Subject: Robot cars for the vocational colleges, pre-tender enquiry

I buy teaching equipment by public tender for the region's vocational colleges. We want a desktop ROS robot car on which students learn automated driving, 200 a year. It must steer by its front wheels like a road car, because the course teaches that geometry.

It runs indoors on hard floors, in ordinary dust. Loaded, it should reach 1.5 m/s, turn a full circle in a 3 m aisle, climb our 1:12 ramps and cross cable covers 10 mm high. On level floor it carries 20 kg of students' equipment, fixed with the M8 nuts for 8 mm slots that every college has. It must fit a locker of 700 x 450 x 450 mm, and one adult lifts it, so 25 kg at most.

The course fixes the equipment on board: a laser scanner 72 mm across and 44 high (four M3 threads on a 40 mm square), a depth camera of 168 x 40 x 32 mm on an M6 foot, a 7 inch touch display and a 90 x 92 mm computer. The scanner needs a free view of at least 220 degrees, centred forward. The camera must turn 40 degrees to each side under program control. The display is read by someone standing behind the car.

Our laboratory approval covers 24 V and 260 W rated. A battery must last a two-hour lesson, and a teacher must be able to change it without tools. A stop button must halt the loaded car within 1 m from full speed, as must a loss of supply, and the button must leave the computer running.

Bids are judged on upkeep too: college technicians must be able to replace wheels, wearing parts and boards with hand tools.

We expect a maker of small-series equipment with its own machining, sheet-metal, welding, printing, finishing and electronics assembly, and the usual suppliers of castings, forgings, mouldings, extrusions, rubber, springs and standard parts.

## Design

I allow 20.5 kg for the car, so with its load it weighs 40.5 kg, or 397 N: 99 N a wheel. For knocks I take three times that, 300 N, at one wheel in any direction.

**What a 10 mm cable cover asks of the wheels**

The cover, not the ramp, sets the wheel size. An undriven front wheel of radius 70 needs a push of 99 x √(70² − 60²)/60 = 60 N to mount it, so the pair needs 119 N. The rear tyres grip with 2 x 99 x 0.7 = 139 N. A 100 mm wheel would need 149 N and would spin instead, so the tyres are 140 mm across. The push takes 119 x 0.07/2 = 4.2 N m at each rear wheel. The 1:12 ramp takes 33 N, plus about 8 N of rolling drag, which is only 1.4 N m each.

One geared motor with a differential could give this. It would sit between the rear wheels, where the suspension already fills a 44 mm bay, and would need two shaft joints a side. I choose a gearless motor in each rear hub: 3.9 N m rated, 10 N m peak, 246 rpm, which is 1.8 m/s. Its 95 mm magnet ring fits inside the 112 mm rim. A steel shaft stands still, clamped on two flats, and the motor lead leaves through its 7.5 mm bore. A sideways knock of 300 N at the tread has a lever of 70 mm, and at the flats gives up to 21,000/120 mm³ = 175 MPa, about half of what C45 bears. All four wheels share shell, cover, tyre and bearings.

A glued tyre would take its hub with it when it wears out, so shape holds it instead. The screwed cover shuts it in against the shell's lip, and twelve ribs in its bore stand in flutes of the rim. At the motor's peak of 10 N m they share 10/0.055 = 182 N. That is 15 N on the 48 mm² of each rib's side, or 0.3 MPa, which is little for rubber.

With rigid axles, one wheel on a cover would lift another off the floor, and if that is a driven one half the grip is gone. So every corner has two wishbones and a coil-over on the upper one. The spring has 2.7 mm wire, 25 mm outside diameter and five working turns: 79,000 x 2.7⁴/(8 x 22.3³ x 5) = 9.5 N/mm. It shortens 0.65 mm per millimetre of wheel travel. The payload adds 49 N a wheel, or 75 N at the spring, and uses 8 of the 11.3 mm to the bump stop. A spring under 6.7 N/mm would rest on the stop. The price is a firm ride empty and little travel loaded.

**Steering both wheels from one servo**

If the tie rods hung directly on the servo's crank, its ball would swing 22 x (1 − cos 45°) = 6.4 mm fore and aft and upset the toe. Instead a short drag link moves a slider on a miniature rail, and two equal tie rods run from there. The knuckles' arms lean inward, so that at full lock the inner wheel turns 28 to 30 degrees and the outer about 22. For 28 degrees inside, true road-car geometry asks for 22.1 outside. The turning centre then lies at most 890 mm from the centreline, and the front bumper's corner sweeps √(1,075² + 510²) = 1,190 mm: a circle of 2.4 m.

Turning a loaded front tyre on the spot takes about 0.7 x 99 x 0.046/√8 = 1.1 N m. At lock the inner arm has only 18 mm of lever and the outer 40, so the slider needs 90 N. The crank's lever there is at most 17.4 mm, which makes 1.6 N m. The servo is rated 2.5 N m and stalls at 8, and its horn yields above that when a wheel is struck.

**A tub, and a shell that lifts off**

The frame is a folded tub of 2 mm steel, with two 3 mm bulkheads at each end that hold the suspension pins in double shear. The battery lies on the floor between the axles, with the electronics on a tray above it. The top plate rests on the tub's flanges and carries two slotted aluminium rails directly over them. A rail with 100 N bends its flange by 100 x 11/(278 x 2²/6) = 6 MPa.

Top plate, rails, nose, tail and sensor deck lift off together once two latches are open. Fixed panels would be simpler, but a technician would remove them one by one to reach a board. The battery slides out sideways behind a cover held by two more latches.

**Where the scanner can see**

On a mast above the display, the scanner would reach about 445 mm, leave nothing under the locker's 450 and look over most obstacles. I put it at the front of the deck, under a cantilevered roof, looking out 263 mm above the floor. The roof's sides begin 55 mm behind its centre and 80 mm out, so the free view is about 250 degrees. The rear is masked.

The camera turns on the roof above. A 40 x 52 x 7 ball bearing takes its weight and knocks. The servo below drives it through a sliding coupling that allows 1.2 mm of offset, so it carries torque only. Swinging 0.001 kg m² up to 300 degrees/s in 0.1 s takes 0.05 N m, against 0.6 rated. Tilt is set by hand and held by friction. The display leans back 20 degrees at the rear of the roof.

**Making 200 a year**

Press tools and dies don't pay for most of this. Tub, panels, deck and roof are laser-cut and folded, with pressed-in nuts where the sheet is too thin for a thread. Small plates are tumbled. The big sheets don't suit the tumbler, so their edges are brushed by hand before bending. Wishbones, knuckles and uprights are milled from 6061, which asks for open shapes reached in two or three set-ups. Hubs, shafts and dampers are turned, and the flutes in the hubs' rims are milled. Rail caps, camera cradle and fan cowl are printed in nylon powder, which allows snap tongues without a mould. Three shapes earn tooling: the tyre, 800 a year, and the sections of the rail and of the bumpers' rubber strip, 400 lengths each.

Motors, servos, bearings, ball joints, latches, converters and battery are bought.

**Power, stop and leads**

The battery gives 24 V and 10 Ah. The stop button opens the drive relay and drops two relays on each motor board, which short the windings; lost supply does the same. The computer's supply branches off before the drive relay, so it stays on after the button is pressed. There is no friction brake.

Motor leads bow slackly to clips on the floor. One 14-way plug joins shell and tub, on a loop that lets the shell rise 200 mm before it is pulled. One lead climbs to the deck. The steel body shields the radio receiver, so a coaxial lead with a plug of its own runs to a stub antenna on the tail.

**Assembly and service**

Bulkheads, suspension and coil-overs go onto the tub first, then slider, tie rods and the loaded tray, then the wheels. The shell is built on a bench with its deck, plugged in and lowered. Bumpers, battery and side covers come last. In service a wheel comes off with four clamp screws and, at the rear, its lead. Its tyre slides off once the cover's six screws are out and the cover is drawn off. At the rear the motor lead runs through the cover, so its contacts must first be taken out of their plug. A coil-over comes off with two pins. The lower wishbones' pins draw out along slots in the floor.

**Check against the enquiry**

- Locker: met, 615 x 402 x 390 mm; the load frame must fit in with it.
- Mass: 20.5 kg specified. My sum of the pieces comes nearer 22.5, still under 25, but the brakes and the load frame come on top; to be weighed with them. The loaded wheel loads above, 5% higher at 22.5 kg, must then be worked out again.
- Speed: met, 1.8 m/s; on the level that takes 8 x 1.8 = 14 W at the wheels.
- Circle in a 3 m aisle: met, 2.4 m.
- Ramp: met, 1.4 of 3.9 N m.
- Cable cover: 119 N needed, 139 N of grip with the load centred; with it more than about 30 mm forward the tyres would slip from a standstill. To be tested, on dusty floors too.
- Payload of 20 kg and M8 nuts: missed with the deck on. With the deck off it is met for a load centred between the axles; all of it at one end would set that axle on its bump stops. With the deck on, only 45 mm of each rail is free in front and 53 behind, so a large load needs its own frame or the deck removed. Without the deck there is no scanner, so the car must come with that frame, with 8 mm slots of its own and the load centred between the axles; how it clears the scanner's 220 degrees, and whether a load held above the deck can tip the car in a turn or a stop, has to be worked out.
- Scanner: met, 250 degrees. Camera: met, 45 degrees each way. Display: it faces backward and leans back 20 degrees; whether a standing reader can make it out is to be tried. Computer: met, its 90 x 92 mm board stands on the deck and keeps its supply after a stop.
- 24 V: met as the nominal voltage only. The full battery gives 29.4 V, and braking can lift the drive rail to 31.8 V. I ask the buyer which voltage the approval counts; if it is the highest, the battery needs fewer cells and the drives must be chosen anew. 260 W: not shown yet, but a limit in the controller is there to hold it. At their rating the motors alone would take 2 x 24 x 5 = 240 W. The rest can take 183 W, with 15% lost in each converter: deck 28, both servos stalled 74, accessory socket 71, lamps, relays and controller board 10. So the controller holds the two motors together to 75 W, which makes 258. The converters' losses are assumed, so the total must be measured before release and the motors' limit set by it. Up a ramp that leaves 1.7 m/s: (33 + 8) x 1.7 = 70 W at the wheels and 5 W of losses. The 4.2 N m for a cable cover heat the motors with 2 x 20 x (4.2/3.9)² = 46 W, so from a standstill the car mounts it at about 0.2 m/s.
- Two hours: 240 Wh allows 120 W on average. Level driving takes about 14 + 28 + 10 = 52 W plus the servos, to be tested; with the accessory socket's full 71 W it is 123 W, a miss. Either the battery must grow or the buyer must agree to a lower draw from the socket. At full rated power it lasts under an hour.
- Battery change without tools: met, two hand latches free the left cover, and the plug and a pull loop lie behind it.
- Ordinary dust: not shown; seals for the wheel bearings and the slider's carriages have to be specified, and the ventilated deck tried in dust.
- Stop within 1 m: on the level I estimate 0.7 m; to be tested, on dusty floors too. Only the rear tyres brake, and weight shifts off them: with the loaded car's centre of mass 200 mm up they give 0.7 x 9.81 x 200/(400 + 0.7 x 200) = 2.5 m/s², which takes 1.8²/(2 x 2.5) = 0.65 m. Missed on ramps: on a 5 degree slope the stopped car still creeps, at an estimated 0.08 m/s, so it must be chocked there. Chocks come too late for someone below: the car needs spring-applied wheel brakes that close when the stop circuit drops. To hold it on a 1:12 ramp takes 33 x 0.07/2 = 1.2 N m at each rear wheel. Where such a brake fits beside the hub motor has to be worked out, and the power that keeps it open must come off the motors' 75 W.
- Hand tools: met for wheels, dampers and boards. Missed for some wearing parts: wheel bearings, front ball joints and the suspension's bushes are pressed in, so a technician changes the whole wheel, arm or upright. I ask the buyer whether ready-fitted spares will do. Tyres come off with a hex key and, at the rear, a contact extractor, but I count them as missed too until they have been tested at 10 N m and with the 300 N knock from the side, against which they have only lips 2 mm high. A change must also be tried on a rear wheel, whose magnets pull the stator aside once the cover and its bearing are off.

One more weak spot: the bumper bars stand free for 123 mm beyond their brackets, and a full-speed hit on an end can bend them. This stays open: before release the brackets must reach further out or the bars become thicker.

**What the model still lacks**

The brakes, the load frame, the dust seals and the stiffer bumpers aren't in the model that follows, and all four hold up its release. The tyre is in it, but must pass its tests before its mould is ordered.

design.py (build123d, millimetres) builds the pieces and their assembly, and ends with product, the parts list, where each made piece names the folder of its shop programs. Its other words: bodies: what moves as one, the first standing still; joins: how the copies of a body hold; joints: a tree, each at 0 in the pose drawn; stops: copies that meet at the end of a range; loops: pins that close a linkage; rolls: how it runs on the floor; springs: their two ends; cables: drawn only; order: each copy with the way it comes from, and how far; show: about six seconds of the product at work; along: threaded on before the wire is fixed; carries: the load of its use; yearly: how many are made in a year; spec: the ratings, loads, sizes and flows of such a product; drives: what moves each axis; tools: tool points with their payload. Part 1 of 5:

FILE: design.py
"""Desktop ROS car: Ackermann chassis with double wishbones, two hub motors and a sensor deck.

x points to the car's left, y to its rear and z up. The origin is on the floor midway between the axles.
"""
import functools
import math
from collections import defaultdict

from build123d import *


SIDES = (1, -1)
BOTTOM = (Align.CENTER, Align.CENTER, Align.MIN)
TOP = (Align.CENTER, Align.CENTER, Align.MAX)

# Fasteners, by thread
PITCH = {2.5: 0.45, 3: 0.5, 4: 0.7, 5: 0.8, 6: 1, 8: 1.25}
CLEARANCE = {2.5: 2.9, 3: 3.4, 4: 4.5, 5: 5.5, 6: 6.6, 8: 9}
CAP_HEAD = {3: (5.5, 2.5), 4: (7, 3), 5: (8.5, 4), 6: (10, 5), 8: (13, 6)}  # diameter, key
BUTTON_HEAD = {2.5: (4.7, 1.4, 1.5), 3: (5.7, 1.65, 2), 4: (7.6, 2.2, 2.5), 5: (9.5, 2.75, 3)}  # diameter, height, key
CLINCH = {2.5: (4.2, 6.3, 1.5), 3: (4.2, 6.3, 1.5), 4: (5.4, 7.9, 2)}  # hole, body, height
SUNK_HEAD, SUNK_DEPTH = 8.96, 0.2  # ISO 10642 M4, and how far it lies under the face
POST_FLATS = {3: 5.5, 4: 7}
POST_STUD = 6
STUD_FLANGE, STUD_HOLE = (4.5, 0.7), 5  # ISO 13918 weld studs, 3 across
NUT_H, SPRING_WASHER_T = 2.4, 1  # M3
PRESS, SLIP = 0.02, 0.01  # interference of bearing seats, and play of the rings that stand still (g6)

# Chassis
AXLE_Y = 200
WHEEL_X = 156
AXLE_Z = 70

# Wheel: z runs outward along the axle from the middle of the tyre
TYRE_R, TYRE_HALF = 70, 23
TREAD_PITCHES, GROOVE_DEPTH, GROOVE_DRAFT = 36, 1.5, 20
TREAD_ZIGZAG, TREAD_KNEES = 2.2, (11, 16)
DIMPLES, DIMPLE_CIRCLE, DIMPLE_D, DIMPLE_DEPTH = 45, 62.5, 5, 1
DOT_OFFSET, DOT_D, DOT_DEPTH = 2, 1.5, 0.6
RIM_R, LIP_R, LIP_W = 56, 58, 2
TYRE_RIBS, TYRE_RIB = 12, (30, 6, 2)  # length, width and height of the ribs in the tyre's bore
HUB_BOSS_R, HUB_BOSS_Z, HUB_FACE_R, HUB_FACE_Z = 47, 38, 31.5, 45
HUB_RINGS = ((26, 1, 0.4), (18, 1, 0.4), (10.5, 3, 1))  # radius, width, depth
HUB_MARKS, HUB_MARK_D, HUB_MARK_DEPTH = 3, 5, 0.5
ROTOR_R, ROTOR_Z = 47.5, (-13, 15)
HUB_ROOM_R = 43
HUB_POCKETS, HUB_POCKET_D, HUB_POCKET_CIRCLE, HUB_POCKET_DEPTH = 6, 22, 30, 12
BEARING_D, BEARING_OD, BEARING_W = 15, 32, 9  # 6002
INNER_BEARING_Z, OUTER_BEARING_Z, END_FLOAT = -24.5, 24, 0.2
RIM_END_Z = LIP_W - TYRE_HALF
COVER_Z, COVER_BOSS_R, COVER_BOSS_Z, COVER_SPIGOT_Z = -25.5, 18, -27.5, -18
COVER_SCREWS, COVER_SCREW_CIRCLE, COVER_SEAT_Z, COVER_THREAD_L = 6, 51.5, -23, 10
ENCODER_R = (20, 25)
STATOR_R, STATOR_SLOTS, STATOR_Z, STATOR_HUB_Z = 41.5, 27, (-12, 14), (4, 22)
ROTOR_MAGNETS = 30
STATOR_SEAT_D, SHAFT_COLLAR_D = 19, 22
STUB_D, STUB_FLATS, STUB_END_Z, SHAFT_BORE = 12, 10, -52, 7.5
MOTOR_LEAD_D, SLEEVE_L, SLEEVE_FLANGE = 6, 8, (10, 1.5)
LEAD_SLOT_Z = (-14, 3)
KEY_W, KEY_L, KEY_Z, KEY_SEAT = 5, 12, 13, 3  # DIN 6885 A
READER_R, READER_SCREW_Y, STATOR_WEB_Z = 20, 7, 6

# Suspension: (x, z) of each pivot on the left side
LOWER_PIVOT, UPPER_PIVOT, SHOCK_PIVOT = (63, 66), (72, 119), (78, 163)
KINGPIN_X = 116
LOWER_JOINT, UPPER_JOINT, SHOCK_EYE = (KINGPIN_X, 47), (KINGPIN_X, 100), (106, 114)
PIN_D, EYE_PIN_D, EYE_PIN_L = 6, 4, 14
SHOULDER_SCREW = {6: (5, 9.5, 10, 4.5, 3), 4: (3, 7, 7, 3, 2)}  # thread and its length, head and its height, key
BUSH_OD, BUSH_L, BUSH_FLANGE = 8, 8, (12, 1)
BAY_W, BULKHEAD_T = 44, 3
ARM_W = BAY_W - 2 * BUSH_FLANGE[1] - 0.2
ARM_T, ARM_BOSS, ARM_ROUND = 6, 7, 6
FRONT_ARM_SLOPE, ARM_NOSE_R = 11, 11.5
LUG_R, LUG_W, EYE_W = 4.5, 19.8, 8
BALL_D, BALL_W, RING_OD, RING_W = 13, 9, 16, 5  # spherical plain bearing GEG5
UPRIGHT_W, UPRIGHT_HALF_H, CLAMP_T, CLAMP_GAP = 20, 14, 5, 0.3
CLAMP_SCREWS = (12, 19)
FORK_W = 40
SPACER_X, SPACER_T, SPACER_Z, SPACER_SCREW_Z, SPACER_THREAD_L = 44, 10, (66, 154), (75, 110, 145), 15
DROOP, BUMP = 3.2, 18.6  # degrees of the lower wishbone

# Coil-over: depths run down its axis from the upper eye
SHOCK_L = math.dist(SHOCK_PIVOT, SHOCK_EYE)
SPRING_OD, SPRING_WIRE, SPRING_COILS, SPRING_FREE = 25, 2.7, 5, 45
SPRING_TOP, SPRING_FITTED, SPRING_SPIGOT = 8.5, 39, 19
CAP_EYE_R, CAP_THREAD, CAP_END, CAP_THREAD_TOP = 5.5, 16, 16.5, 10.5
DAMPER_OD, DAMPER_BORE, DAMPER_END = 18, 12, 33.5
DAMPER_FLATS, BLEED_D, BLEED_AT = (16, 4), 1, 10
DAMPER_TOP, CAP_RUN_OUT, DIAPHRAGM_T, DIAPHRAGM_H, AIR_POCKET = SPRING_TOP + 0.8, 1.8, 1, 3.8, (10, 1)
GUIDE_TOP, GUIDE_D, GUIDE_L, GUIDE_PRESS, SEAL_ROOM = 28.7, 10, 2, 0.04, (6.5, 1.7)
ROD_D, PISTON_TOP, PISTON_L, ROD_END = 4, 23.8, 2, 52.5
ROD_THREAD, ROD_RELIEF, ROD_LEAD_IN = 3, (2.2, 1.5), (0.25, 0.8)
ROD_KEY, ROD_KEY_DEPTH, REBOUND_STOP = 2, 2.5, (6.5, 1)
SEAT_TOP, SEAT_BOTTOM = 46.3, 49.4

# Steering
TIE_BALL = (102, -162, 73)
RACK_BALL, RACK_Y = (53.5, -163, 92), -155
LINK_L = math.dist(TIE_BALL, RACK_BALL)
LINK_BALL_D, LINK_BALL_W, LINK_EYE, LINK_SHANK = 11, 12, (15, 5), 20
STEER_ARM_T, STEER_ARM_R = 6, 5.5
SERVO_AT, CRANK_L, CRANK_T, STEER_RANGE = (26, -108), 22, 4, 45
DRAG_BALL = (SERVO_AT[0] - LINK_L, SERVO_AT[1] - CRANK_L, RACK_BALL[2])
GUIDE_RAIL_L, GUIDE_RAIL_HOLES, CARRIAGE_H, CARRIAGE_HOLES = 110, (-37.5, -12.5, 12.5, 37.5), 13, (15, 20)  # miniature rail 12
CARRIAGE_X, CARRIAGE_THREAD_L, SLIDER_T = 18, 3.5, 8
HORN_HOLES, HORN_T, HORN_R, SERVO_SPACER = 10, 3, 11, 6
# case length, width, below and above the ears' seat; axis from the end; ear holes along and across; seat to the horn's face
STEER_SERVO = dict(length=65, width=30, below=35, above=13, axis=15, holes=(75, 17), horn=27)
PAN_SERVO = dict(length=40.4, width=20, below=26.7, above=10, axis=10.1, holes=(49.5, 10), horn=17)
SERVO_EAR_T = 3

# Frame tub
TUB_T, TUB_X, FLOOR_Z, TUB_TOP, TUB_FLANGE_X = 2, 80, 63, 170.5, 101
TUB_Y = AXLE_Y - BAY_W / 2 - BULKHEAD_T
BULKHEAD_Y = AXLE_Y + BAY_W / 2 + BULKHEAD_T
FLOOR_TOP = FLOOR_Z + TUB_T
BATTERY, BATTERY_Y, PAD_T = (136, 150, 42), 5, 8
BATTERY_Z, BATTERY_PLUG, BATTERY_PLUG_AT = FLOOR_TOP + PAD_T, (8.5, 16, 16), (48, 11)  # XT60
PULL_LOOP, PULL_LOOP_Y, WINDOW_ROOM = (11, 30, 10), -52, (4, 3)  # the window's room beside and above the battery
BUFFER = (60, 25, 16)  # drawn free; the battery squeezes it by a quarter, with 15 N
STRAP_W, STRAP_T, STRAP_SCREW, STRAP_ROOM = 20, 1.5, 88, 1.5
FLARE, FLARE_Y, FLARE_Z = (7, 1.5), 55, (12, 42)  # the strap's lead-ins
PIN_SLOT_W, PIN_SLOT_Y = 12, 109  # the lower pivot pins draw out along these slots in the floor
TRAY_Z, TRAY_T, TRAY_X, TRAY_Y = 120, 3, 74, (-126, 152)
TRAY_TOP = TRAY_Z + TRAY_T
TRAY_POSTS = [(s * x, y) for s in SIDES for x, y in ((66, -102), (66, -87), (50, 139))]
DOOR_T, DOOR_Y, DOOR_TOP = 1.5, 116, 135
DOOR_X = TUB_X + DOOR_T
DOOR_LIP, DOOR_PINS, DOOR_DROP = (18, 70), [(69, s * 55) for s in SIDES], 6.5

# Toggle latch 40 x 15: x runs from the lever's pivot toward the hook
LATCH_AT, LATCH_LEAN = (123, 130.5), 41
LATCH_T, LATCH_W, LATCH_TAIL, LATCH_SCREWS, LATCH_HOOK = 0.8, 15, 25, (-6.5, -17), 13.2
LEVER_W, LEVER_R, LEVER_Z, BAIL_AT, BAIL_WIRE = 9.4, 3.8, 5, (-4, 3.6), 1.8
BAIL_L = LATCH_HOOK + BAIL_WIRE / 2 - BAIL_AT[0]
KEEPER_AT, KEEPER_SCREWS, KEEPER_WINDOW = LATCH_HOOK - 0.1, [(6, s * 4.25) for s in SIDES], (15, 22)
LATCH_SETTING = 2  # keepers and hooks sit on slots
HOOK_T, HOOK_Z, HOOK_SCREW_Z, HOOK_THREAD_L = 8, (76, 94), 89, 7

# Body
SKIN_T, BODY_X, BODY_Z, BODY_Y = 1.5, 110, 172, 247
LIP_X, LIP_Y, LIP_Z, SKIRT_Z = 91.5, 266.5, 146.5, 163.5
SKIRT_DEEP = (142, 122.5, 140)  # where it drops, where it is down, and its lower edge
NOSE_X, NOSE_Y, CHIN_Z, WING_END, CHIN_END = 90, LIP_Y - SKIN_T, 119, (99, 245.5), (68, 230.5)
NOSE_STUD_X, NOSE_STUD_UP, NOSE_LATCH_DOWN = 56, 13, 33
LAMP_Z, HEAD_LAMP, SIDE_LAMP, SIDE_LAMP_AT = 131, (86, 10), (21.5, 7), 11.5
TAIL_HOLES = {"stop": (0, 16), "switch": (50, 16), "charge": (-50, 12)}  # x, thread
TAIL_HOLE_Z = 135
ANTENNA_X, ANTENNA, ANTENNA_HOLE, COAX_D = -74, (10, 27), 6.5, 1.8  # a stub on the tail that ends short of the bumper's face; RG178
SMA_D, SMA_PITCH, SMA_FLATS, SMA_L, SMA_ENGAGED = 6.35, 25.4 / 36, 8, 11, 4  # RP-SMA bulkhead jack, 1/4-36 UNS
SMA_FLANGE, SMA_FERRULE, SMA_WASHER, SMA_NUT_H = 2, (4, 7), (10, 0.6), 2
POD_T, POD_X, POD_SHOULDER_X, POD_Z, POD_BOTTOM = 1.2, 165, 129.5, (106.5, 155), 69
POD_Y, POD_SWEEP, POD_TUCK = 124, 0.83, 0.13  # its ends draw in by so much for each mm outward and downward
POD_ROOT = BODY_X + 0.6  # the side cover comes away with its door, and stands clear of the skirt
POD_NOTCH, POD_LAP = ((146, 58), (POD_ROOT, 83)), 12  # (x, y) of the notch for the sill, and the lap behind it
SILL_SCREWS, TIE_SCREWS = ([(s * 45, z) for s in SIDES] for z in (84, 113))
TIE_L, SILL_FLANGE = 70, (55, 91)
SOCKET_Y, SOCKET_HOLE = -176, 19
LOOM_AT, LOOM_HOLE = (-59, 54), (26, 13)  # the plugs pass through
JUNCTION, JUNCTION_AT, JUNCTION_EAR, JUNCTION_STUD = (24, 44, 15), (-59, -13), (10, 2), (8, 27)  # under the top plate
LOOM_CLIP, LOOM_CLIPS = (25, 12, 6.5), ((-7, -200), (-7, -70), (0, 100), (0, 200))
BUMPER_L, BUMPER_H, BUMPER_T, BUMPER_Z = 371, 25, 6, 83.5
BUMPER_EDGE_R = 0.5  # flat bar with rounded edges
BUMPER_Y = {-1: 297, 1: 291}
BUMPER_SCREW_X, BRACKET_T, BRACKET_EAR_X, BRACKET_TIP_X, BRACKET_Z = 32, 4, (35, 56), 62, (60, 68)
STRIP_L, STRIP_H, STRIP_BULGE = 365, 21, 7.5

# Rails
RAIL_X, RAIL_W, RAIL_H, RAIL_L = 91, 38, 16, 431
RAIL_SLOT, RAIL_LIP, RAIL_GROOVE, RAIL_WALL = 8.2, 2, (16, 7), 2
RAIL_CELL = (RAIL_W / 2 - RAIL_GROOVE[0] / 2 - 2 * RAIL_WALL, RAIL_H - 2 * RAIL_WALL)
RAIL_CELL_X = (RAIL_W - RAIL_CELL[0]) / 2 - RAIL_WALL
RAIL_SCREW_Y = (-115, -40, 40, 115)  # from below, so that the slot is free from end to end
LOCATOR_D, LOCATOR_SLOT = 7.5, 9.5  # their heads locate the shell in the tub's flanges
RAIL_TOP = BODY_Z + RAIL_H
WEDGE_L, WEDGE_FLAT = 31, 5
PLUG_L, PLUG_PLAY, TONGUE_T, BARB_Y, BARB_H, BARB_HOLE = 14, 0.15, 1.4, 11, 0.6, 4

# Deck and roof
DECK_T, DECK_Z, DECK_X = 2, 216.5, 100
DECK_FOOT_X = (76, 109.5)
DECK_Y, DECK_FOOT_Y, DECK_BOLT_Y = (-159.5, 152), (-170.5, 162), (-143, 153)
ROOF_Z, ROOF_X, ROOF_FOOT_X, ROOF_Y, ROOF_NOSE_X = 278.5, 75.5, (68, 94), (-156, 127.5), 45
DECK_SPARE_HOLES = ((44, -127, 4), (-44, -127, 4), (31.5, -56, 3), (31.5, -48, 3))  # x, y, diameter
ROOF_SCREWS = [(s * x, y) for s in SIDES for x, y in ((77, -114), (83, 75))]  # the rear pair is reached through the side windows, ahead of the screen
ROOF_SIDE = [(-76, ROOF_Z), (ROOF_Y[1], ROOF_Z), (148, 229), (148, DECK_Z), (-126, DECK_Z), (-121, 227.5, 5), (-64.5, 235.5, 8), (-52.5, 273.5, 11), (-76, 275)]
ROOF_WINDOW = [(-43, 230, 2), (-38.5, 244.5, 3), (46, 244.5, 2), (50.5, 268.5, 3), (108.5, 268.5, 3), (126, 230, 2)]
VENTS, VENT_Y, VENT_Z, VENT_PITCH, VENT, VENT_LEAN = 4, -27.5, 259.5, 20.5, (19, 9.5), 15
LIDAR_Y, LIDAR_D, LIDAR_BASE_H, LIDAR_HEAD_H, LIDAR_HOLES = -110.5, 72, 22, 22, 40
LIDAR_POSTS, LIDAR_PLATE_R, POST_H = (48, 80), 40.5, 10
PAN_Y, PAN_POST_H = -54.5, 40
DRUM_D, DRUM_H, DRUM_SPIGOT, PAN_BEARING = 64, 12, 44, (40, 52, 7)
PAN_RING, PAN_SCREW_CIRCLE, DISC_D, DISC_Z = (56.5, 77.5), 34.5, 48, 293.5
COUPLING_D, COUPLING_T, COUPLING_TRAVEL = 37, 4.8, 1.2  # Oldham slider between the servo's horn and the disc
HORN_PIN_R, DISC_PIN_R, DRIVE_PIN_D, HORN_PIN_L, DISC_PIN_L = 7, 13, 4, (5, 4), 18
YOKE_X, YOKE_W, YOKE_H, YOKE_SCREW_Z = 12.5, 18, 11.5, 7.5
CRADLE_X, CRADLE_H, CRADLE_Y = 22, 26, (-20, 22)
CAMERA, CAMERA_Y, CAMERA_Z = (168, 40, 32), -56, 353
CAMERA_FOOT, FOOT_Y, TILT_AT = (60, 57, 11), -47.5, (-54, 331)
CAMERA_EYES = ((-37.5, 0, 14), (13.5, 0, 14), (38.5, 0, 14), (-23.5, 5.5, 4), (-23.5, -4.5, 4), (-14.5, 0, 1.5), (-60.5, 0, 2), (60.5, 0, 2))
FAN_Y, FAN, FAN_H, FAN_HOLES = 40, 60, 15, 50
COWL_R, COWL_H, COWL_MOUTH_R, COWL_BASE, COWL_SCREWS, COWL_WALL = 45, 19, 32, (106, 86), (94, 74), 2
SCREEN_AT, SCREEN_LEAN, SCREEN, SCREEN_NOTCH = (131, 281.5), 20, (169, 112), (105, 80)
SCREEN_SCREWS, SCREEN_GAP = (154, 96), 6
STAND_T, EAR_X, EAR_W, EAR_H, EAR_SCREW_UP, WEB_H, STAND_SCREW = 3, 63.5, 18, 32.5, (12, 27), 13, (50, 112)
STACK_Y, STACK, STACK_HOLES = 72, (90, 92), (78, 68)
HUB_Y, HUB_BOARD, HUB_HOLES = -15.5, (54, 38), (47, 31)
ROOF_LEADS = {"camera": (-30, -17), "fan": (-36.5, FAN_Y)}
CAMERA_SLOT, FAN_LEAD_D = (20, 9), 9

# Circuit boards and converters
BOARD_T, BOARD_POST_H = 1.6, 6
CONTROLLER, CONTROLLER_HOLES, CONTROLLER_Y = (140, 84), ((130, 74), (44, 74)), 14
CONTROLLER_SOCKETS = {"battery": (0, 25.5), "left driver": (36, 30), "right driver": (16, 29), "left signals": (60, 22), "right signals": (60, 13), "shell": (-45, 31),
                      "main converter": (-42, -34), "servo converter": (43, -34), "servo": (9, -34), "receiver": (-9, -34), "brake resistor": (62, -22)}
VH_PITCH, VH_PEG, VH_PEG_D, VH_WAYS = 3.96, (1.5, 3.4), 1.45, {"main converter": 4, "servo converter": 5, "servo": 3, "brake resistor": 2}  # JST VH, shrouded; the peg is by pin 1
DRIVER, DRIVER_HOLES, DRIVER_AT = (64, 90), (55, 81), (41, 105)
DRIVER_SOCKETS = {"power": (-12, -40), "signals": (10, -40), "motor": (-1.5, 25.7)}
DECK_SOCKETS = {"chassis": (-35, -18), "computer": (-20, 36), "hub": (4, -36), "servo": (-23, -36), "fan": (-37, 14)}
MAIN_CONVERTER, MAIN_CONVERTER_AT = (52, 50, 22), (-35, -64)
SERVO_CONVERTER, SERVO_CONVERTER_AT = (40, 30, 18), (40, -75)
CONVERTER_EAR = 5
RESISTOR, RESISTOR_AT, RESISTOR_HOLES, RESISTOR_FOOT = (49, 15, 15), (38, -44), (39.7, 21.4), (9, 29, 2)  # aluminium-housed, 50 W
RECEIVER, RECEIVER_AT = (20, 34, 12), (-50, -108)
RECEIVER_JACK, RECEIVER_JACK_AT = (3.5, 3.5), (-5, -12)  # MMCX
BATTERY_LEAD_AT, CLIP_AT, CLIP_REACH, CLIP_R = (0, 130), (40, 148.5), 10, 4.3


# ---------------------------------------------------------------- drawing helpers

def grid(size, centre=(0, 0)):
    """The four corners of a hole pattern."""
    return [(centre[0] + i * size[0] / 2, centre[1] + j * size[1] / 2) for i in SIDES for j in SIDES]


def ring(radius, count, start=0, centre=(0, 0)):
    turns = [math.radians(start + 360 * k / count) for k in range(count)]
    return [(centre[0] + radius * math.cos(a), centre[1] + radius * math.sin(a)) for a in turns]


def diagonal(half, centre=(0, 0)):
    """Two holes, each side of a centre."""
    return [(centre[0] + s * half[0], centre[1] + s * half[1]) for s in SIDES]


def both_sides(half):
    """A closed outline from its half at x > 0."""
    return half + [(-p[0], *p[1:]) for p in reversed(half)]


def inset(corners, distance):
    """An anticlockwise outline, drawn in by a distance."""
    points = [Vector(c) for c in corners]
    inward = [Vector(0, 0, 1).cross(b - a).normalized() for a, b in zip(points, points[1:] + points[:1])]
    return [tuple(p + (m + n) * distance / (1 + m.dot(n)))[:2] for p, m, n in zip(points, inward[-1:] + inward, inward)]


def rounded_face(points, radii):
    face = Face(Wire.make_polygon(points))
    for point, radius in zip(points, radii):
        if radius:
            face = face.fillet_2d(radius, [face.vertices().sort_by_distance(point)[0]])
    return face


def outline(corners):
    """A face from corners (x, y) or (x, y, radius)."""
    face = rounded_face([Vector(c[0], c[1]) for c in corners], [c[2] if len(c) > 2 else 0 for c in corners])
    return face if face.normal_at().Z > 0 else -face


def turned(profile):
    """The body of revolution about z of corners (radius, z)."""
    with BuildPart(mode=Mode.PRIVATE) as body:
        with BuildSketch(Plane.XZ) as section:
            add(outline(profile))
        revolve(section.sketch, Axis.Z)
    return body.part


def drill(plane, points, diameter, depth):
    """Holes from a plane into the piece that is being built."""
    tool = Solid.make_cylinder(diameter / 2, depth, Plane((0, 0, -depth)))
    add([plane.location * Pos(*p) * tool for p in points], mode=Mode.SUBTRACT)


def level(z):
    return Plane.XY.offset(z)


def under(z):
    """A face that looks down; its y is the piece's -y."""
    return Plane((0, 0, z), x_dir=(1, 0, 0), z_dir=(0, 0, -1))


def across(y, way):
    """A face at y that looks along way; patterns on it are (x, z) and symmetric in x."""
    return Plane((0, y, 0), x_dir=(-way, 0, 0), z_dir=(0, way, 0))


def flank(x, way):
    """A face at x that looks along way; patterns on it are (way * y, z)."""
    return Plane((x, 0, 0), x_dir=(0, way, 0), z_dir=(way, 0, 0))


def folded(t, *panels):
    """Sheet of thickness t with inner bend radius t, from the corners (x, y, z) or (x, y, z, radius) of its outer faces.

    The first panel runs anticlockwise seen from outside. Each further one is bent from an earlier one along its own
    first edge. Bends get their reliefs, and panels that only meet leave an open seam.
    """
    rings = [[Vector(*c[:3]) for c in panel] for panel in panels]
    edges = [list(zip(r, r[1:] + r[:1])) for r in rings]
    spins = [sum((a.cross(b) for a, b in e), Vector()).normalized() for e in edges]
    faces = [rounded_face(r, [c[3] if len(c) > 3 else 0 for c in panel]) for r, panel in zip(rings, panels)]

    def meeting(a, b, j):
        along = (b - a).normalized()
        for c, d in edges[j]:
            low, high = sorted(((c - a).dot(along), (d - a).dot(along)))
            if max((c - a).cross(along).length, (d - a).cross(along).length) < 0.01 and min(high, (b - a).length) - max(low, 0) > 1:
                return spins[j].cross(d - c).normalized(), low, high

    def trim(i, a, along, inward, start, end, depth):
        corners = [a + along * s + inward * d for s, d in ((start, -t), (end, -t), (end, depth), (start, depth))]
        faces[i] = (faces[i] - Face(Wire.make_polygon(corners))).faces().sort_by(SortBy.AREA)[-1]

    normals, bends = [spins[0]], []
    for i in range(1, len(panels)):
        a, b = edges[i][0]
        along, length = (b - a).normalized(), (b - a).length
        j, (inward, low, high) = next((j, m) for j in range(i) if (m := meeting(a, b, j)))
        outward = spins[i].cross(along)
        angle, convex = math.acos(-inward.dot(outward)), outward.dot(normals[j]) < 0
        normals.append(normals[j] * math.cos(angle) + inward * math.sin(angle) * (-1 if convex else 1))
        setback = (2 * t if convex else t) * math.tan(angle / 2)
        trim(i, a, along, outward, -4 * t, length + 4 * t, setback)
        trim(j, a, along, inward, 0 if low < -t else -4 * t, length if high > length + t else length + 4 * t, setback)
        for start, needed in ((-t, low < -t), (length, high > length + t)):
            if needed:
                trim(j, a, along, inward, start, start + t, setback + t)
        bends.append((j, i, a, b, inward, outward, angle, convex, setback))
    for i in range(len(panels)):
        for a, b in edges[i]:
            for j in range(len(panels)):
                if j != i and not any({j, i} == {p, c} for p, c, *_ in bends) and meeting(a, b, j):
                    gap = t * math.tan(math.acos(normals[i].dot(normals[j])) / 2) + 0.15
                    trim(i, a, (b - a).normalized(), spins[i].cross(b - a).normalized(), -t, (b - a).length + t, gap)
    solids = [Solid.extrude(face, n * -t) for face, n in zip(faces, normals)]
    for j, i, a, b, inward, outward, angle, convex, setback in bends:
        along, spans = (b - a).normalized(), []
        for k, way in ((j, inward), (i, outward)):
            lines = [sorted((e @ u - a).dot(along) for u in (0, 1)) for e in faces[k].edges() if all(abs((e @ u - a).dot(way) - setback) < 1e-4 for u in (0, 0.5, 1))]
            spans.append(max(lines, key=lambda s: min(s[1], (b - a).length) - max(s[0], 0)))
        corner = [any(p == j and c != i and min((end - u).length, (end - v).length) < 0.01 for p, c, u, v, *_ in bends) for end in (a, b)]
        start, end = max(s[0] for s in spans) + corner[0] * t, min(s[1] for s in spans) - corner[1] * t
        root, n = a + inward * setback, normals[j]
        section = Face(Wire.make_polygon([root + along * start, root + along * end, root + along * end - n * t, root + along * start - n * t]))
        axis = Axis(root + n * (-2 * t if convex else t), outward.cross(inward))
        solids.append(Solid.revolve(section, math.degrees(angle), axis))
    return solids[0].fuse(*solids[1:], tol=1e-5).clean()


# ---------------------------------------------------------------- wheels

def rim_ribs(start):
    """The ribs in the tyre's bore or, from an earlier start, the flutes that they slide along."""
    length, width, height = TYRE_RIB
    end = length / 2
    with BuildPart(mode=Mode.PRIVATE) as rib:
        with BuildSketch(Plane.YZ.offset(RIM_R - height)):
            with Locations((0, (start + end) / 2)):
                SlotOverall(end - start, width, rotation=90)
        extrude(amount=height + 1)
    return [Rot(0, 0, 360 * (k + 0.5) / TYRE_RIBS) * rib.part for k in range(TYRE_RIBS)]


@functools.cache
def make_tyre():
    base_r = TYRE_R - GROOVE_DEPTH
    half = math.pi * (base_r - GROOVE_DEPTH) / TREAD_PITCHES

    def groove(u):
        """A cross groove's root, from the centre zigzag to the shoulder."""
        return [(u, TREAD_ZIGZAG), (u, TREAD_KNEES[0]), (u - half, TREAD_KNEES[1]), (u - half, TYRE_HALF + 2)]

    with BuildPart() as block:
        root, height = [(half / 2, -TREAD_ZIGZAG), *groove(1.5 * half), *reversed(groove(-half / 2))], GROOVE_DEPTH + 1
        for rise in (0, height):
            with BuildSketch(Plane.YZ.offset(base_r - 0.7 + rise)):
                add(outline(inset(root, rise * math.tan(math.radians(GROOVE_DRAFT)))))
        loft(ruled=True)
        crown = [(base_r - 0.5, -TYRE_HALF + 0.8), (TYRE_R, -TYRE_HALF + 2.5), (TYRE_R, TYRE_HALF - 2.5), (base_r - 0.5, TYRE_HALF - 0.8)]
        add(turned(crown), mode=Mode.INTERSECT)
    with BuildPart() as tyre:
        upper = [(RIM_R, TYRE_HALF - LIP_W), (LIP_R + 0.2, TYRE_HALF - LIP_W), (LIP_R + 0.2, TYRE_HALF), (base_r - 1, TYRE_HALF), (base_r, TYRE_HALF - 1)]
        add(turned(upper + [(r, -z) for r, z in reversed(upper)]))
        with PolarLocations(0, TREAD_PITCHES):
            add([block.part, Rot(180, 0, 0) * block.part])
        add(rim_ribs(-TYRE_RIB[0] / 2))
        for face in (level(TYRE_HALF), under(-TYRE_HALF)):
            drill(face, ring(DIMPLE_CIRCLE, DIMPLES), DIMPLE_D, DIMPLE_DEPTH)
            drill(face, [p for s in SIDES for p in ring(DIMPLE_CIRCLE + s * DOT_OFFSET, DIMPLES, 180 / DIMPLES)], DOT_D, DOT_DEPTH)
    return tyre.part


BORE_R, JOURNAL_R = (BEARING_OD - PRESS) / 2, (BEARING_D - SLIP) / 2
HUB_OUTSIDE = [(0, HUB_FACE_Z), (HUB_FACE_R, HUB_FACE_Z), (HUB_BOSS_R, HUB_BOSS_Z), (HUB_BOSS_R, TYRE_HALF), (LIP_R, TYRE_HALF), (LIP_R, TYRE_HALF - LIP_W)]
HUB_RIM = [(RIM_R, TYRE_HALF - LIP_W), (RIM_R, RIM_END_Z + 0.8), (RIM_R - 0.8, RIM_END_Z)]
HUB_INSIDE = [(ROTOR_R + 0.5, RIM_END_Z), (ROTOR_R, RIM_END_Z + 0.5), (ROTOR_R, ROTOR_Z[1]), (HUB_ROOM_R, ROTOR_Z[1]), (HUB_ROOM_R, OUTER_BEARING_Z),
              (BORE_R + 0.5, OUTER_BEARING_Z), (BORE_R, OUTER_BEARING_Z + 0.5), (BORE_R, OUTER_BEARING_Z + BEARING_W),
              (14, OUTER_BEARING_Z + BEARING_W), (14, OUTER_BEARING_Z + BEARING_W + 3), (0, OUTER_BEARING_Z + BEARING_W + 3)]
HUB_MARK_AT = ring(COVER_SCREW_CIRCLE + 1.5, HUB_MARKS, 100)


def make_hub_shell():
    with BuildPart() as shell:
        add(turned(HUB_OUTSIDE + HUB_RIM + HUB_INSIDE))
        for radius, width, depth in HUB_RINGS:
            with BuildSketch(level(HUB_FACE_Z)):
                Circle(radius + width / 2)
                Circle(radius - width / 2, mode=Mode.SUBTRACT)
            extrude(amount=-depth, mode=Mode.SUBTRACT)
        drill(level(TYRE_HALF), HUB_MARK_AT, HUB_MARK_D, HUB_MARK_DEPTH)
        drill(under(OUTER_BEARING_Z), ring(HUB_POCKET_CIRCLE, HUB_POCKETS), HUB_POCKET_D, HUB_POCKET_DEPTH)  # leaves six ribs
        drill(under(RIM_END_Z), ring(COVER_SCREW_CIRCLE, COVER_SCREWS), 3, COVER_THREAD_L)
        add(rim_ribs(RIM_END_Z - TYRE_RIB[1]), mode=Mode.SUBTRACT)  # flutes for the tyre's ribs, open toward the cover
    return shell.part


COVER_OUTSIDE = [(COVER_BOSS_R - 1, COVER_BOSS_Z), (COVER_BOSS_R, COVER_BOSS_Z + 1), (COVER_BOSS_R, COVER_Z), (LIP_R - 2.5, COVER_Z), (LIP_R, -TYRE_HALF)]
COVER_INSIDE = [(LIP_R, RIM_END_Z), (ROTOR_R - 0.03, RIM_END_Z), (ROTOR_R - 0.03, COVER_SPIGOT_Z - 0.5), (ROTOR_R - 0.53, COVER_SPIGOT_Z),
                (ENCODER_R[0] - 0.03, COVER_SPIGOT_Z), (ENCODER_R[0] - 0.03, INNER_BEARING_Z + BEARING_W)]
COVER_BORE = [(BORE_R + 0.5, INNER_BEARING_Z + BEARING_W), (BORE_R, INNER_BEARING_Z + BEARING_W - 0.5), (BORE_R, INNER_BEARING_Z),
              (14, INNER_BEARING_Z), (14, INNER_BEARING_Z - 1), (BEARING_D / 2 + 0.5, INNER_BEARING_Z - 1), (BEARING_D / 2 + 0.5, COVER_BOSS_Z)]


def make_hub_cover():
    with BuildPart() as cover:
        add(turned(COVER_OUTSIDE + COVER_INSIDE + COVER_BORE))
        screws = ring(COVER_SCREW_CIRCLE, COVER_SCREWS)
        drill(under(COVER_Z), screws, CLEARANCE[3], 6)
        drill(under(COVER_Z), screws, 6.5, COVER_SEAT_Z - COVER_Z)
    return cover.part


SHAFT_END_Z, SHOULDER_Z = OUTER_BEARING_Z + BEARING_W, OUTER_BEARING_Z - END_FLOAT
FLATS_Z = KINGPIN_X - WHEEL_X
SHAFT_OUTER = [(JOURNAL_R - 0.5, SHAFT_END_Z), (JOURNAL_R, SHAFT_END_Z - 0.5), (JOURNAL_R, SHOULDER_Z), (STATOR_SEAT_D / 2 - 0.5, SHOULDER_Z),
               (STATOR_SEAT_D / 2, SHOULDER_Z - 0.5), (STATOR_SEAT_D / 2, STATOR_HUB_Z[0]), (SHAFT_COLLAR_D / 2, STATOR_HUB_Z[0])]
SHAFT_INNER = [(STUB_D / 2 - 0.5, STUB_END_Z), (STUB_D / 2, STUB_END_Z + 0.5), (STUB_D / 2, COVER_BOSS_Z - 1), (JOURNAL_R - 0.5, COVER_BOSS_Z - 1),
               (JOURNAL_R, COVER_BOSS_Z - 0.5), (JOURNAL_R, INNER_BEARING_Z + BEARING_W), (SHAFT_COLLAR_D / 2 - 2, INNER_BEARING_Z + BEARING_W),
               (SHAFT_COLLAR_D / 2, INNER_BEARING_Z + BEARING_W + 1.5)]
SHAFT_MOUTH = [(SHAFT_BORE / 2 + 0.5, STUB_END_Z), (SHAFT_BORE / 2, STUB_END_Z + 0.5)]


def make_wheel_shaft():
    with BuildPart() as shaft:
        add(turned([(0, SHAFT_END_Z), *SHAFT_OUTER, *reversed(SHAFT_INNER), *SHAFT_MOUTH, (0, SHAFT_MOUTH[-1][1])]))
        drill(under(STUB_END_Z), [(0, 0)], SHAFT_BORE, LEAD_SLOT_Z[1] - SHAFT_BORE / 2 - STUB_END_Z)
        with Locations(*[(s * (STUB_FLATS + STUB_D) / 2, 0, FLATS_Z) for s in SIDES]):  # clamping flats between two shoulders
            Box(STUB_D, 2 * STUB_D, UPRIGHT_W + 0.2, mode=Mode.SUBTRACT)
        with BuildSketch(Plane.YZ):  # the motor's lead leaves the bore here
            with Locations((0, sum(LEAD_SLOT_Z) / 2)):
                SlotOverall(LEAD_SLOT_Z[1] - LEAD_SLOT_Z[0], SHAFT_BORE, rotation=90)
        extrude(amount=SHAFT_COLLAR_D, mode=Mode.SUBTRACT)
        with BuildSketch(Plane.YZ.offset(STATOR_SEAT_D / 2 - KEY_SEAT)):
            with Locations((0, KEY_Z)):
                SlotOverall(KEY_L, KEY_W, rotation=90)
        extrude(amount=KEY_W, mode=Mode.SUBTRACT)
    return shaft.part


# ---------------------------------------------------------------- suspension

def arm_slope(pivot, joint, front):
    """Degrees by which a wishbone's plate falls outward."""
    return FRONT_ARM_SLOPE if front else math.degrees(math.atan2(pivot[1] - joint[1], joint[0] - pivot[0]))


def on_arm(point, pivot, slope):
    """A point (x, z) of the car in a wishbone's own frame."""
    p = Vector(point[0] - pivot[0], point[1] - pivot[1]).rotate(Axis.Z, slope)
    return p.X, p.Y


def arm_sizes(upper, front):
    pivot, joint = (UPPER_PIVOT, UPPER_JOINT) if upper else (LOWER_PIVOT, LOWER_JOINT)
    slope = arm_slope(pivot, joint, front)
    reach, drop = on_arm(joint, pivot, slope)
    return reach, drop, drop - ARM_T / 2 if front else -ARM_BOSS, on_arm(SHOCK_EYE, pivot, slope)


def make_wishbone(upper, front):
    """The inner pivot is the y axis. A front one ends in a ball joint's seat, a rear one in a fork."""
    reach, drop, bottom, eye = arm_sizes(upper, front)
    fork_gap = UPRIGHT_W + 2 * BUSH_FLANGE[1] + 0.2
    with BuildPart() as arm:
        with BuildSketch(level(bottom)):
            if front:
                flank_corners = [(-ARM_BOSS, ARM_W / 2), (ARM_BOSS + 4, ARM_W / 2), (reach, ARM_NOSE_R)]
                add(outline(flank_corners + [(x, -y) for x, y in reversed(flank_corners)]))
                with Locations((reach, 0)):
                    Circle(ARM_NOSE_R)
            else:
                flank_corners = [(-ARM_BOSS, ARM_W / 2), (ARM_BOSS + 4, ARM_W / 2), (reach - ARM_BOSS, FORK_W / 2), (reach + ARM_BOSS, FORK_W / 2),
                                 (reach + ARM_BOSS, fork_gap / 2), (reach - ARM_BOSS - 2, fork_gap / 2, 3.5)]
                add(outline(flank_corners + [(c[0], -c[1], *c[2:]) for c in reversed(flank_corners)]))
            window_end = (eye[0] - LUG_R if upper else reach - ARM_NOSE_R) - 4
            with Locations(((ARM_BOSS + 3 + window_end) / 2, 0)):
                RectangleRounded(window_end - ARM_BOSS - 3, 18, 5, mode=Mode.SUBTRACT)
        extrude(amount=ARM_T)
        bosses = [(0, 0, ARM_W)] + ([] if front else [(reach, s * (FORK_W + fork_gap) / 4, (FORK_W - fork_gap) / 2) for s in SIDES])
        for x, y, width in bosses:
            with BuildSketch(Plane.XZ.offset(-y)):
                add(outline([(x - ARM_BOSS, bottom), (x + ARM_BOSS, bottom), (x + ARM_BOSS, ARM_BOSS, ARM_ROUND * (not x)), (x - ARM_BOSS, ARM_BOSS, ARM_ROUND * (not x))]))
            extrude(amount=width / 2, both=True)
        drill(across(ARM_W / 2, 1), [(0, 0)], BUSH_OD, ARM_W)
        if upper:  # lugs for the coil-over
            lug = (LUG_W - EYE_W - 0.2) / 2
            with Locations(*[(eye[0], s * (LUG_W - lug) / 2, bottom + ARM_T) for s in SIDES]):
                Box(2 * LUG_R, lug, eye[1] + LUG_R - bottom - ARM_T, align=BOTTOM)
            drill(across(-LUG_W / 2, -1), [eye], EYE_PIN_D, LUG_W / 2)
            drill(across(0, -1), [eye], 3, LUG_W / 2)
        if front:  # the wheel's load pushes the ring up against a lip
            drill(under(bottom), [(reach, 0)], RING_OD - 2 * PRESS, (ARM_T + RING_W) / 2)
            drill(under(bottom), [(reach, 0)], RING_OD - 1.5, 40)
        else:
            drill(across(-FORK_W / 2, -1), [(reach, 0)], PIN_D, FORK_W)
    return arm.part


CLAMP_FACE_Y = CLAMP_GAP - STUB_FLATS / 2


def shaft_seat():
    """Cuts the slot for the shaft's flats and the clamp's threads into an upright."""
    with Locations((0, STUB_FLATS / 2, 0)):
        add(Solid.make_box(2 * UPRIGHT_W, STUB_FLATS, STUB_D + 0.1, Plane((-UPRIGHT_W, -STUB_FLATS, -STUB_D / 2 - 0.05))), mode=Mode.SUBTRACT)
    drill(across(CLAMP_FACE_Y, -1), grid(CLAMP_SCREWS), 4, UPRIGHT_W / 2 - CLAMP_FACE_Y)


def make_knuckle(side):
    """The origin is where the kingpin crosses the axle."""
    tip = (TIE_BALL[0] - KINGPIN_X, TIE_BALL[1] + AXLE_Y)
    arm_top = TIE_BALL[2] - LINK_BALL_W / 2 - AXLE_Z
    low, high = LOWER_JOINT[1] + BALL_W / 2 - AXLE_Z, UPPER_JOINT[1] - BALL_W / 2 - AXLE_Z
    with BuildPart() as knuckle:
        with Locations((0, (CLAMP_FACE_Y + UPRIGHT_W / 2) / 2)):
            Box(UPRIGHT_W, UPRIGHT_W / 2 - CLAMP_FACE_Y, 2 * UPRIGHT_HALF_H)
        with Locations((0, 0, low)):
            Cylinder(BALL_W / 2, high - low, align=BOTTOM)
        with BuildSketch(level(arm_top)):  # the steering arm leans inward, so that the inner wheel turns further
            lean = Vector(tip[1] - UPRIGHT_W / 2, -tip[0]).normalized() * STEER_ARM_R
            add(outline([(-UPRIGHT_W / 2, UPRIGHT_W / 2), (UPRIGHT_W / 2, UPRIGHT_W / 2), (tip[0] + lean.X, tip[1] + lean.Y), (tip[0] - lean.X, tip[1] - lean.Y)]))
            with Locations(tip):
                Circle(STEER_ARM_R)
        extrude(amount=-STEER_ARM_T)
        drill(level(arm_top), [tip], 4, STEER_ARM_T)
        drill(level(high), [(0, 0)], 5, high - low)
        shaft_seat()
        if side < 0:
            mirror(about=Plane.YZ, mode=Mode.REPLACE)
    return knuckle.part


def make_rear_upright():
    eyes = [(0, LOWER_JOINT[1] - AXLE_Z), (0, UPPER_JOINT[1] - AXLE_Z)]
    with BuildPart() as upright:
        with BuildSketch(Plane.XZ):
            shoulder = UPRIGHT_HALF_H + 4
            add(outline(both_sides([(ARM_BOSS, eyes[0][1]), (ARM_BOSS, -shoulder), (UPRIGHT_W / 2, -UPRIGHT_HALF_H),
                                    (UPRIGHT_W / 2, UPRIGHT_HALF_H), (ARM_BOSS, shoulder), (ARM_BOSS, eyes[1][1])])))
            with Locations(*eyes):
                Circle(ARM_BOSS)
        extrude(amount=UPRIGHT_W / 2, both=True)
        with Locations((0, CLAMP_FACE_Y, 0)):
            Box(2 * UPRIGHT_W, UPRIGHT_W, 2 * UPRIGHT_HALF_H + 0.4, align=(Align.CENTER, Align.MAX, Align.CENTER), mode=Mode.SUBTRACT)
        drill(across(-UPRIGHT_W / 2, -1), eyes, BUSH_OD, UPRIGHT_W)
        shaft_seat()
    return upright.part


def make_shaft_clamp():
    with BuildPart() as clamp:
        with BuildSketch():
            RectangleRounded(UPRIGHT_W, 2 * UPRIGHT_HALF_H, 2)
        extrude(amount=CLAMP_T)
        drill(level(CLAMP_T), grid(CLAMP_SCREWS), CLEARANCE[4], CLAMP_T)
    return clamp.part


BULKHEAD_PINS = [(s * x, z) for s in SIDES for x, z in (LOWER_PIVOT, UPPER_PIVOT, SHOCK_PIVOT)]
SPACER_SCREWS = [(s * SPACER_X, z) for s in SIDES for z in SPACER_SCREW_Z]


def make_bulkhead():
    edge = 7.5
    with BuildPart() as plate:
        with BuildSketch():
            add(outline(both_sides([(36, 69, 2), (39, FLOOR_Z, 2), (50, FLOOR_Z, 4), (56, LOWER_PIVOT[1] - edge, 4), (LOWER_PIVOT[0] + edge, LOWER_PIVOT[1] - edge, 6),
                                    (LOWER_PIVOT[0] + edge, 72, 4), (62, 78, 4), (62, 104, 4), (UPPER_PIVOT[0] + edge, 113, 5),
                                    (SHOCK_PIVOT[0] + edge, TUB_TOP, 5), (18, TUB_TOP, 2), (18, 150, 5)])))
            add(outline(both_sides([(7, HOOK_Z[1] + 2, 4), (12, 82, 3), (30, 82, 6), (30, 139, 8)])), mode=Mode.SUBTRACT)
            with Locations((0, HOOK_SCREW_Z)):
                SlotOverall(CLEARANCE[4] + LATCH_SETTING, CLEARANCE[4], rotation=90, mode=Mode.SUBTRACT)
        extrude(amount=BULKHEAD_T)
        drill(level(BULKHEAD_T), BULKHEAD_PINS, PIN_D, BULKHEAD_T)
        drill(level(BULKHEAD_T), SPACER_SCREWS, CLEARANCE[5], BULKHEAD_T)
    return plate.part


def make_bay_wall():
    with BuildPart() as wall:
        with Locations((0, 0, SPACER_Z[0])):
            Box(SPACER_T, BAY_W, SPACER_Z[1] - SPACER_Z[0], align=BOTTOM)
        for way in SIDES:
            drill(across(way * BAY_W / 2, way), [(0, z) for z in SPACER_SCREW_Z], 5, SPACER_THREAD_L)
    return wall.part


def make_shock_spacer():
    with BuildPart() as spacer:
        Cylinder(5, (BAY_W - EYE_W) / 2 - 0.1, align=BOTTOM)
        Hole((PIN_D + 0.2) / 2)
    return spacer.part


CAP_INSIDE = [(0, AIR_POCKET[1] - SPRING_TOP), (AIR_POCKET[0] / 2, AIR_POCKET[1] - SPRING_TOP), (AIR_POCKET[0] / 2, -SPRING_TOP),
              (CAP_THREAD / 2 - 0.5, -SPRING_TOP), (CAP_THREAD / 2 - 0.5, -CAP_THREAD_TOP), (CAP_THREAD / 2, -CAP_THREAD_TOP),
              (CAP_THREAD / 2, CAP_RUN_OUT - CAP_END), (CAP_THREAD / 2 + 0.25, CAP_RUN_OUT - CAP_END), (CAP_THREAD / 2 + 0.25, -CAP_END)]
CAP_SKIRT = [(SPRING_SPIGOT / 2 - 0.4, -CAP_END), (SPRING_SPIGOT / 2, 0.4 - CAP_END), (SPRING_SPIGOT / 2, -SPRING_TOP), (SPRING_OD / 2, -SPRING_TOP)]
CAP_EYE = [(CAP_EYE_R - 1, CAP_EYE_R), (CAP_EYE_R + 1, CAP_EYE_R - 2), (CAP_EYE_R + 1, -6), (SPRING_OD / 2, -6)]


def eye_flats(start, length):
    add([Solid.make_box(40, 10, length, Plane((-20, y, start))) for y in (EYE_W / 2, -EYE_W / 2 - 10)], mode=Mode.SUBTRACT)


def make_damper_cap():
    with BuildPart() as cap:
        add(turned([*CAP_INSIDE, *CAP_SKIRT, *reversed(CAP_EYE), (0, CAP_EYE_R)]))
        eye_flats(CAP_EYE[-1][1], 20)
        drill(across(EYE_W / 2, 1), [(0, 0)], PIN_D + 0.05, EYE_W)
        drill(flank(SPRING_SPIGOT / 2, 1), [(0, -BLEED_AT)], BLEED_D, SPRING_SPIGOT / 2)  # air and spare oil leave here until the diaphragm seats
    return cap.part


DAMPER_INSIDE = [(DAMPER_BORE / 2 + 0.3, -DAMPER_TOP), (DAMPER_BORE / 2, -DAMPER_TOP - 0.8), (DAMPER_BORE / 2, -GUIDE_TOP - 0.2),
                 (GUIDE_D / 2 + 0.2, -GUIDE_TOP - 0.2), (GUIDE_D / 2, -GUIDE_TOP - 0.4), (GUIDE_D / 2, -GUIDE_TOP - GUIDE_L),
                 (SEAL_ROOM[0] / 2, -GUIDE_TOP - GUIDE_L), (SEAL_ROOM[0] / 2, -GUIDE_TOP - GUIDE_L - SEAL_ROOM[1]),
                 (ROD_D / 2 + 0.1, -GUIDE_TOP - GUIDE_L - SEAL_ROOM[1]), (ROD_D / 2 + 0.1, -DAMPER_END)]
DAMPER_OUTSIDE = [(DAMPER_OD / 2 - 1, -DAMPER_END), (DAMPER_OD / 2, 1 - DAMPER_END), (DAMPER_OD / 2, -CAP_END), (CAP_THREAD / 2, -CAP_END),
                  (CAP_THREAD / 2, -CAP_THREAD_TOP - 0.9), (CAP_THREAD / 2 - 0.65, -CAP_THREAD_TOP - 0.25), (CAP_THREAD / 2 - 0.65, -DAMPER_TOP)]


def make_damper_body():
    with BuildPart() as body:
        add(turned(DAMPER_INSIDE + DAMPER_OUTSIDE))
        with Locations(*[(0, s * (DAMPER_FLATS[0] + DAMPER_OD) / 2, -DAMPER_END) for s in SIDES]):  # for a thin spanner
            Box(DAMPER_OD, DAMPER_OD, DAMPER_FLATS[1], align=BOTTOM, mode=Mode.SUBTRACT)
    return body.part

def make_rod_guide():
    with BuildPart() as guide:
        with Locations((0, 0, -GUIDE_TOP)):
            Cylinder((GUIDE_D + GUIDE_PRESS) / 2, GUIDE_L, align=TOP)
            Hole((ROD_D + 0.05) / 2)
    return guide.part


PISTON_R, ORIFICES = DAMPER_BORE / 2 - 0.04, ring(4, 2)
PISTON_ROD = [(ROD_THREAD / 2 - 0.3, -ROD_END), (ROD_THREAD / 2, 0.3 - ROD_END), (ROD_THREAD / 2, -SEAT_TOP), (ROD_D / 2 - ROD_LEAD_IN[0], -SEAT_TOP),
              (ROD_D / 2, ROD_LEAD_IN[1] - SEAT_TOP), (ROD_D / 2, -PISTON_TOP - PISTON_L), (PISTON_R, -PISTON_TOP - PISTON_L), (PISTON_R, -PISTON_TOP)]


def make_piston_rod():
    with BuildPart() as rod:
        add(turned([(0, -ROD_END), *PISTON_ROD, (0, -PISTON_TOP)]))
        with BuildSketch(level(-SEAT_TOP)):  # the thread's relief
            Circle(ROD_D)
            Circle(ROD_RELIEF[0] / 2, mode=Mode.SUBTRACT)
        extrude(amount=-ROD_RELIEF[1], mode=Mode.SUBTRACT)
        drill(level(-PISTON_TOP), ORIFICES, 1.2, PISTON_L)
        drill(level(-PISTON_TOP), [(0, 0)], ROD_KEY - 0.1, ROD_KEY_DEPTH + 0.5)
        hexagon(ROD_KEY, -PISTON_TOP, -ROD_KEY_DEPTH, Mode.SUBTRACT)  # a key holds the rod while the spring's seat is tightened
    return rod.part


SEAT_SPIGOT = [(SPRING_SPIGOT / 2 - 0.4, -SEAT_TOP), (SPRING_SPIGOT / 2, -SEAT_TOP - 0.4), (SPRING_SPIGOT / 2, -SPRING_TOP - SPRING_FITTED), (SPRING_OD / 2, -SPRING_TOP - SPRING_FITTED)]
SEAT_EYE = [(LUG_R - 2, -SHOCK_L - LUG_R), (LUG_R + 0.5, -SHOCK_L - 1.5), (LUG_R + 0.5, -SEAT_BOTTOM), (SPRING_OD / 2, -SEAT_BOTTOM)]


def make_spring_seat():
    with BuildPart() as seat:
        add(turned([(0, -SEAT_TOP), *SEAT_SPIGOT, *reversed(SEAT_EYE), (0, -SHOCK_L - LUG_R)]))
        eye_flats(-SEAT_BOTTOM - 20, 20)
        drill(level(-SEAT_TOP), [(0, 0)], ROD_THREAD, SHOCK_L - SEAT_TOP - 0.5)
        drill(across(EYE_W / 2, 1), [(0, -SHOCK_L)], EYE_PIN_D + 0.05, EYE_W)
    return seat.part


def make_coil_spring():
    with BuildPart() as spring:
        Cylinder(SPRING_OD / 2, SPRING_FITTED, align=BOTTOM)
        Hole(SPRING_OD / 2 - SPRING_WIRE)
    return spring.part


# ---------------------------------------------------------------- steering

SLIDER_BALLS = [(x, y - RACK_Y) for x, y in (RACK_BALL[:2], (-RACK_BALL[0], RACK_BALL[1]), DRAG_BALL[:2])]
SLIDER_SCREWS = [p for s in SIDES for p in grid(CARRIAGE_HOLES, (s * CARRIAGE_X, 0))]


def make_steering_slider():
    with BuildPart() as slider:
        with BuildSketch():
            (reach, ahead), _, (x, y) = SLIDER_BALLS
            front, back, rear, corner = ahead - STEER_ARM_R, ahead + STEER_ARM_R, 15, CARRIAGE_X + 13
            add(outline([(-reach, front), (-corner - 5, front), (-corner, -rear), (corner, -rear), (corner + 5, front), (reach, front), (reach, back), (corner + 14, back, 5),
                         (corner, rear, 5), (x + 16, rear, 5), (x + STEER_ARM_R, y), (x - STEER_ARM_R, y), (x - STEER_ARM_R - 6, back, 5), (-reach, back)]))
            with Locations(*SLIDER_BALLS):
                Circle(STEER_ARM_R)
        extrude(amount=SLIDER_T)
        drill(level(SLIDER_T), SLIDER_BALLS, 4, SLIDER_T)
        drill(level(SLIDER_T), SLIDER_SCREWS, CLEARANCE[3], SLIDER_T)
    return slider.part


def make_steering_crank():
    with BuildPart() as crank:
        with BuildSketch():
            Circle(12)
            with Locations((0, -CRANK_L / 2)):
                SlotCenterToCenter(CRANK_L, 2 * STEER_ARM_R + 2, rotation=90)
        extrude(amount=CRANK_T)
        drill(level(CRANK_T), grid((HORN_HOLES, HORN_HOLES)), CLEARANCE[3], CRANK_T)
        drill(level(CRANK_T), [(0, -CRANK_L)], 4, CRANK_T)
    return crank.part


# ---------------------------------------------------------------- frame

def latch_point(end, distance, aside=0):
    """(y, z) of a point along a door latch, from its pivot toward its hook."""
    p = Vector(LATCH_AT) - Vector(distance, aside).rotate(Axis.Z, LATCH_LEAN)
    return end * p.X, p.Y


DOOR_LATCH_SCREWS = [latch_point(end, d) for end in SIDES for d in LATCH_SCREWS]
GUIDE_RAIL_SCREWS = [(x, RACK_Y) for x in GUIDE_RAIL_HOLES]
STRAP_SCREWS = [(0, BATTERY_Y + s * STRAP_SCREW) for s in SIDES]
CLIP_SCREWS = [(s * CLIP_AT[0], CLIP_AT[1]) for s in SIDES]
RAIL_SCREWS = [(s * RAIL_X, y) for s in SIDES for y in RAIL_SCREW_Y]
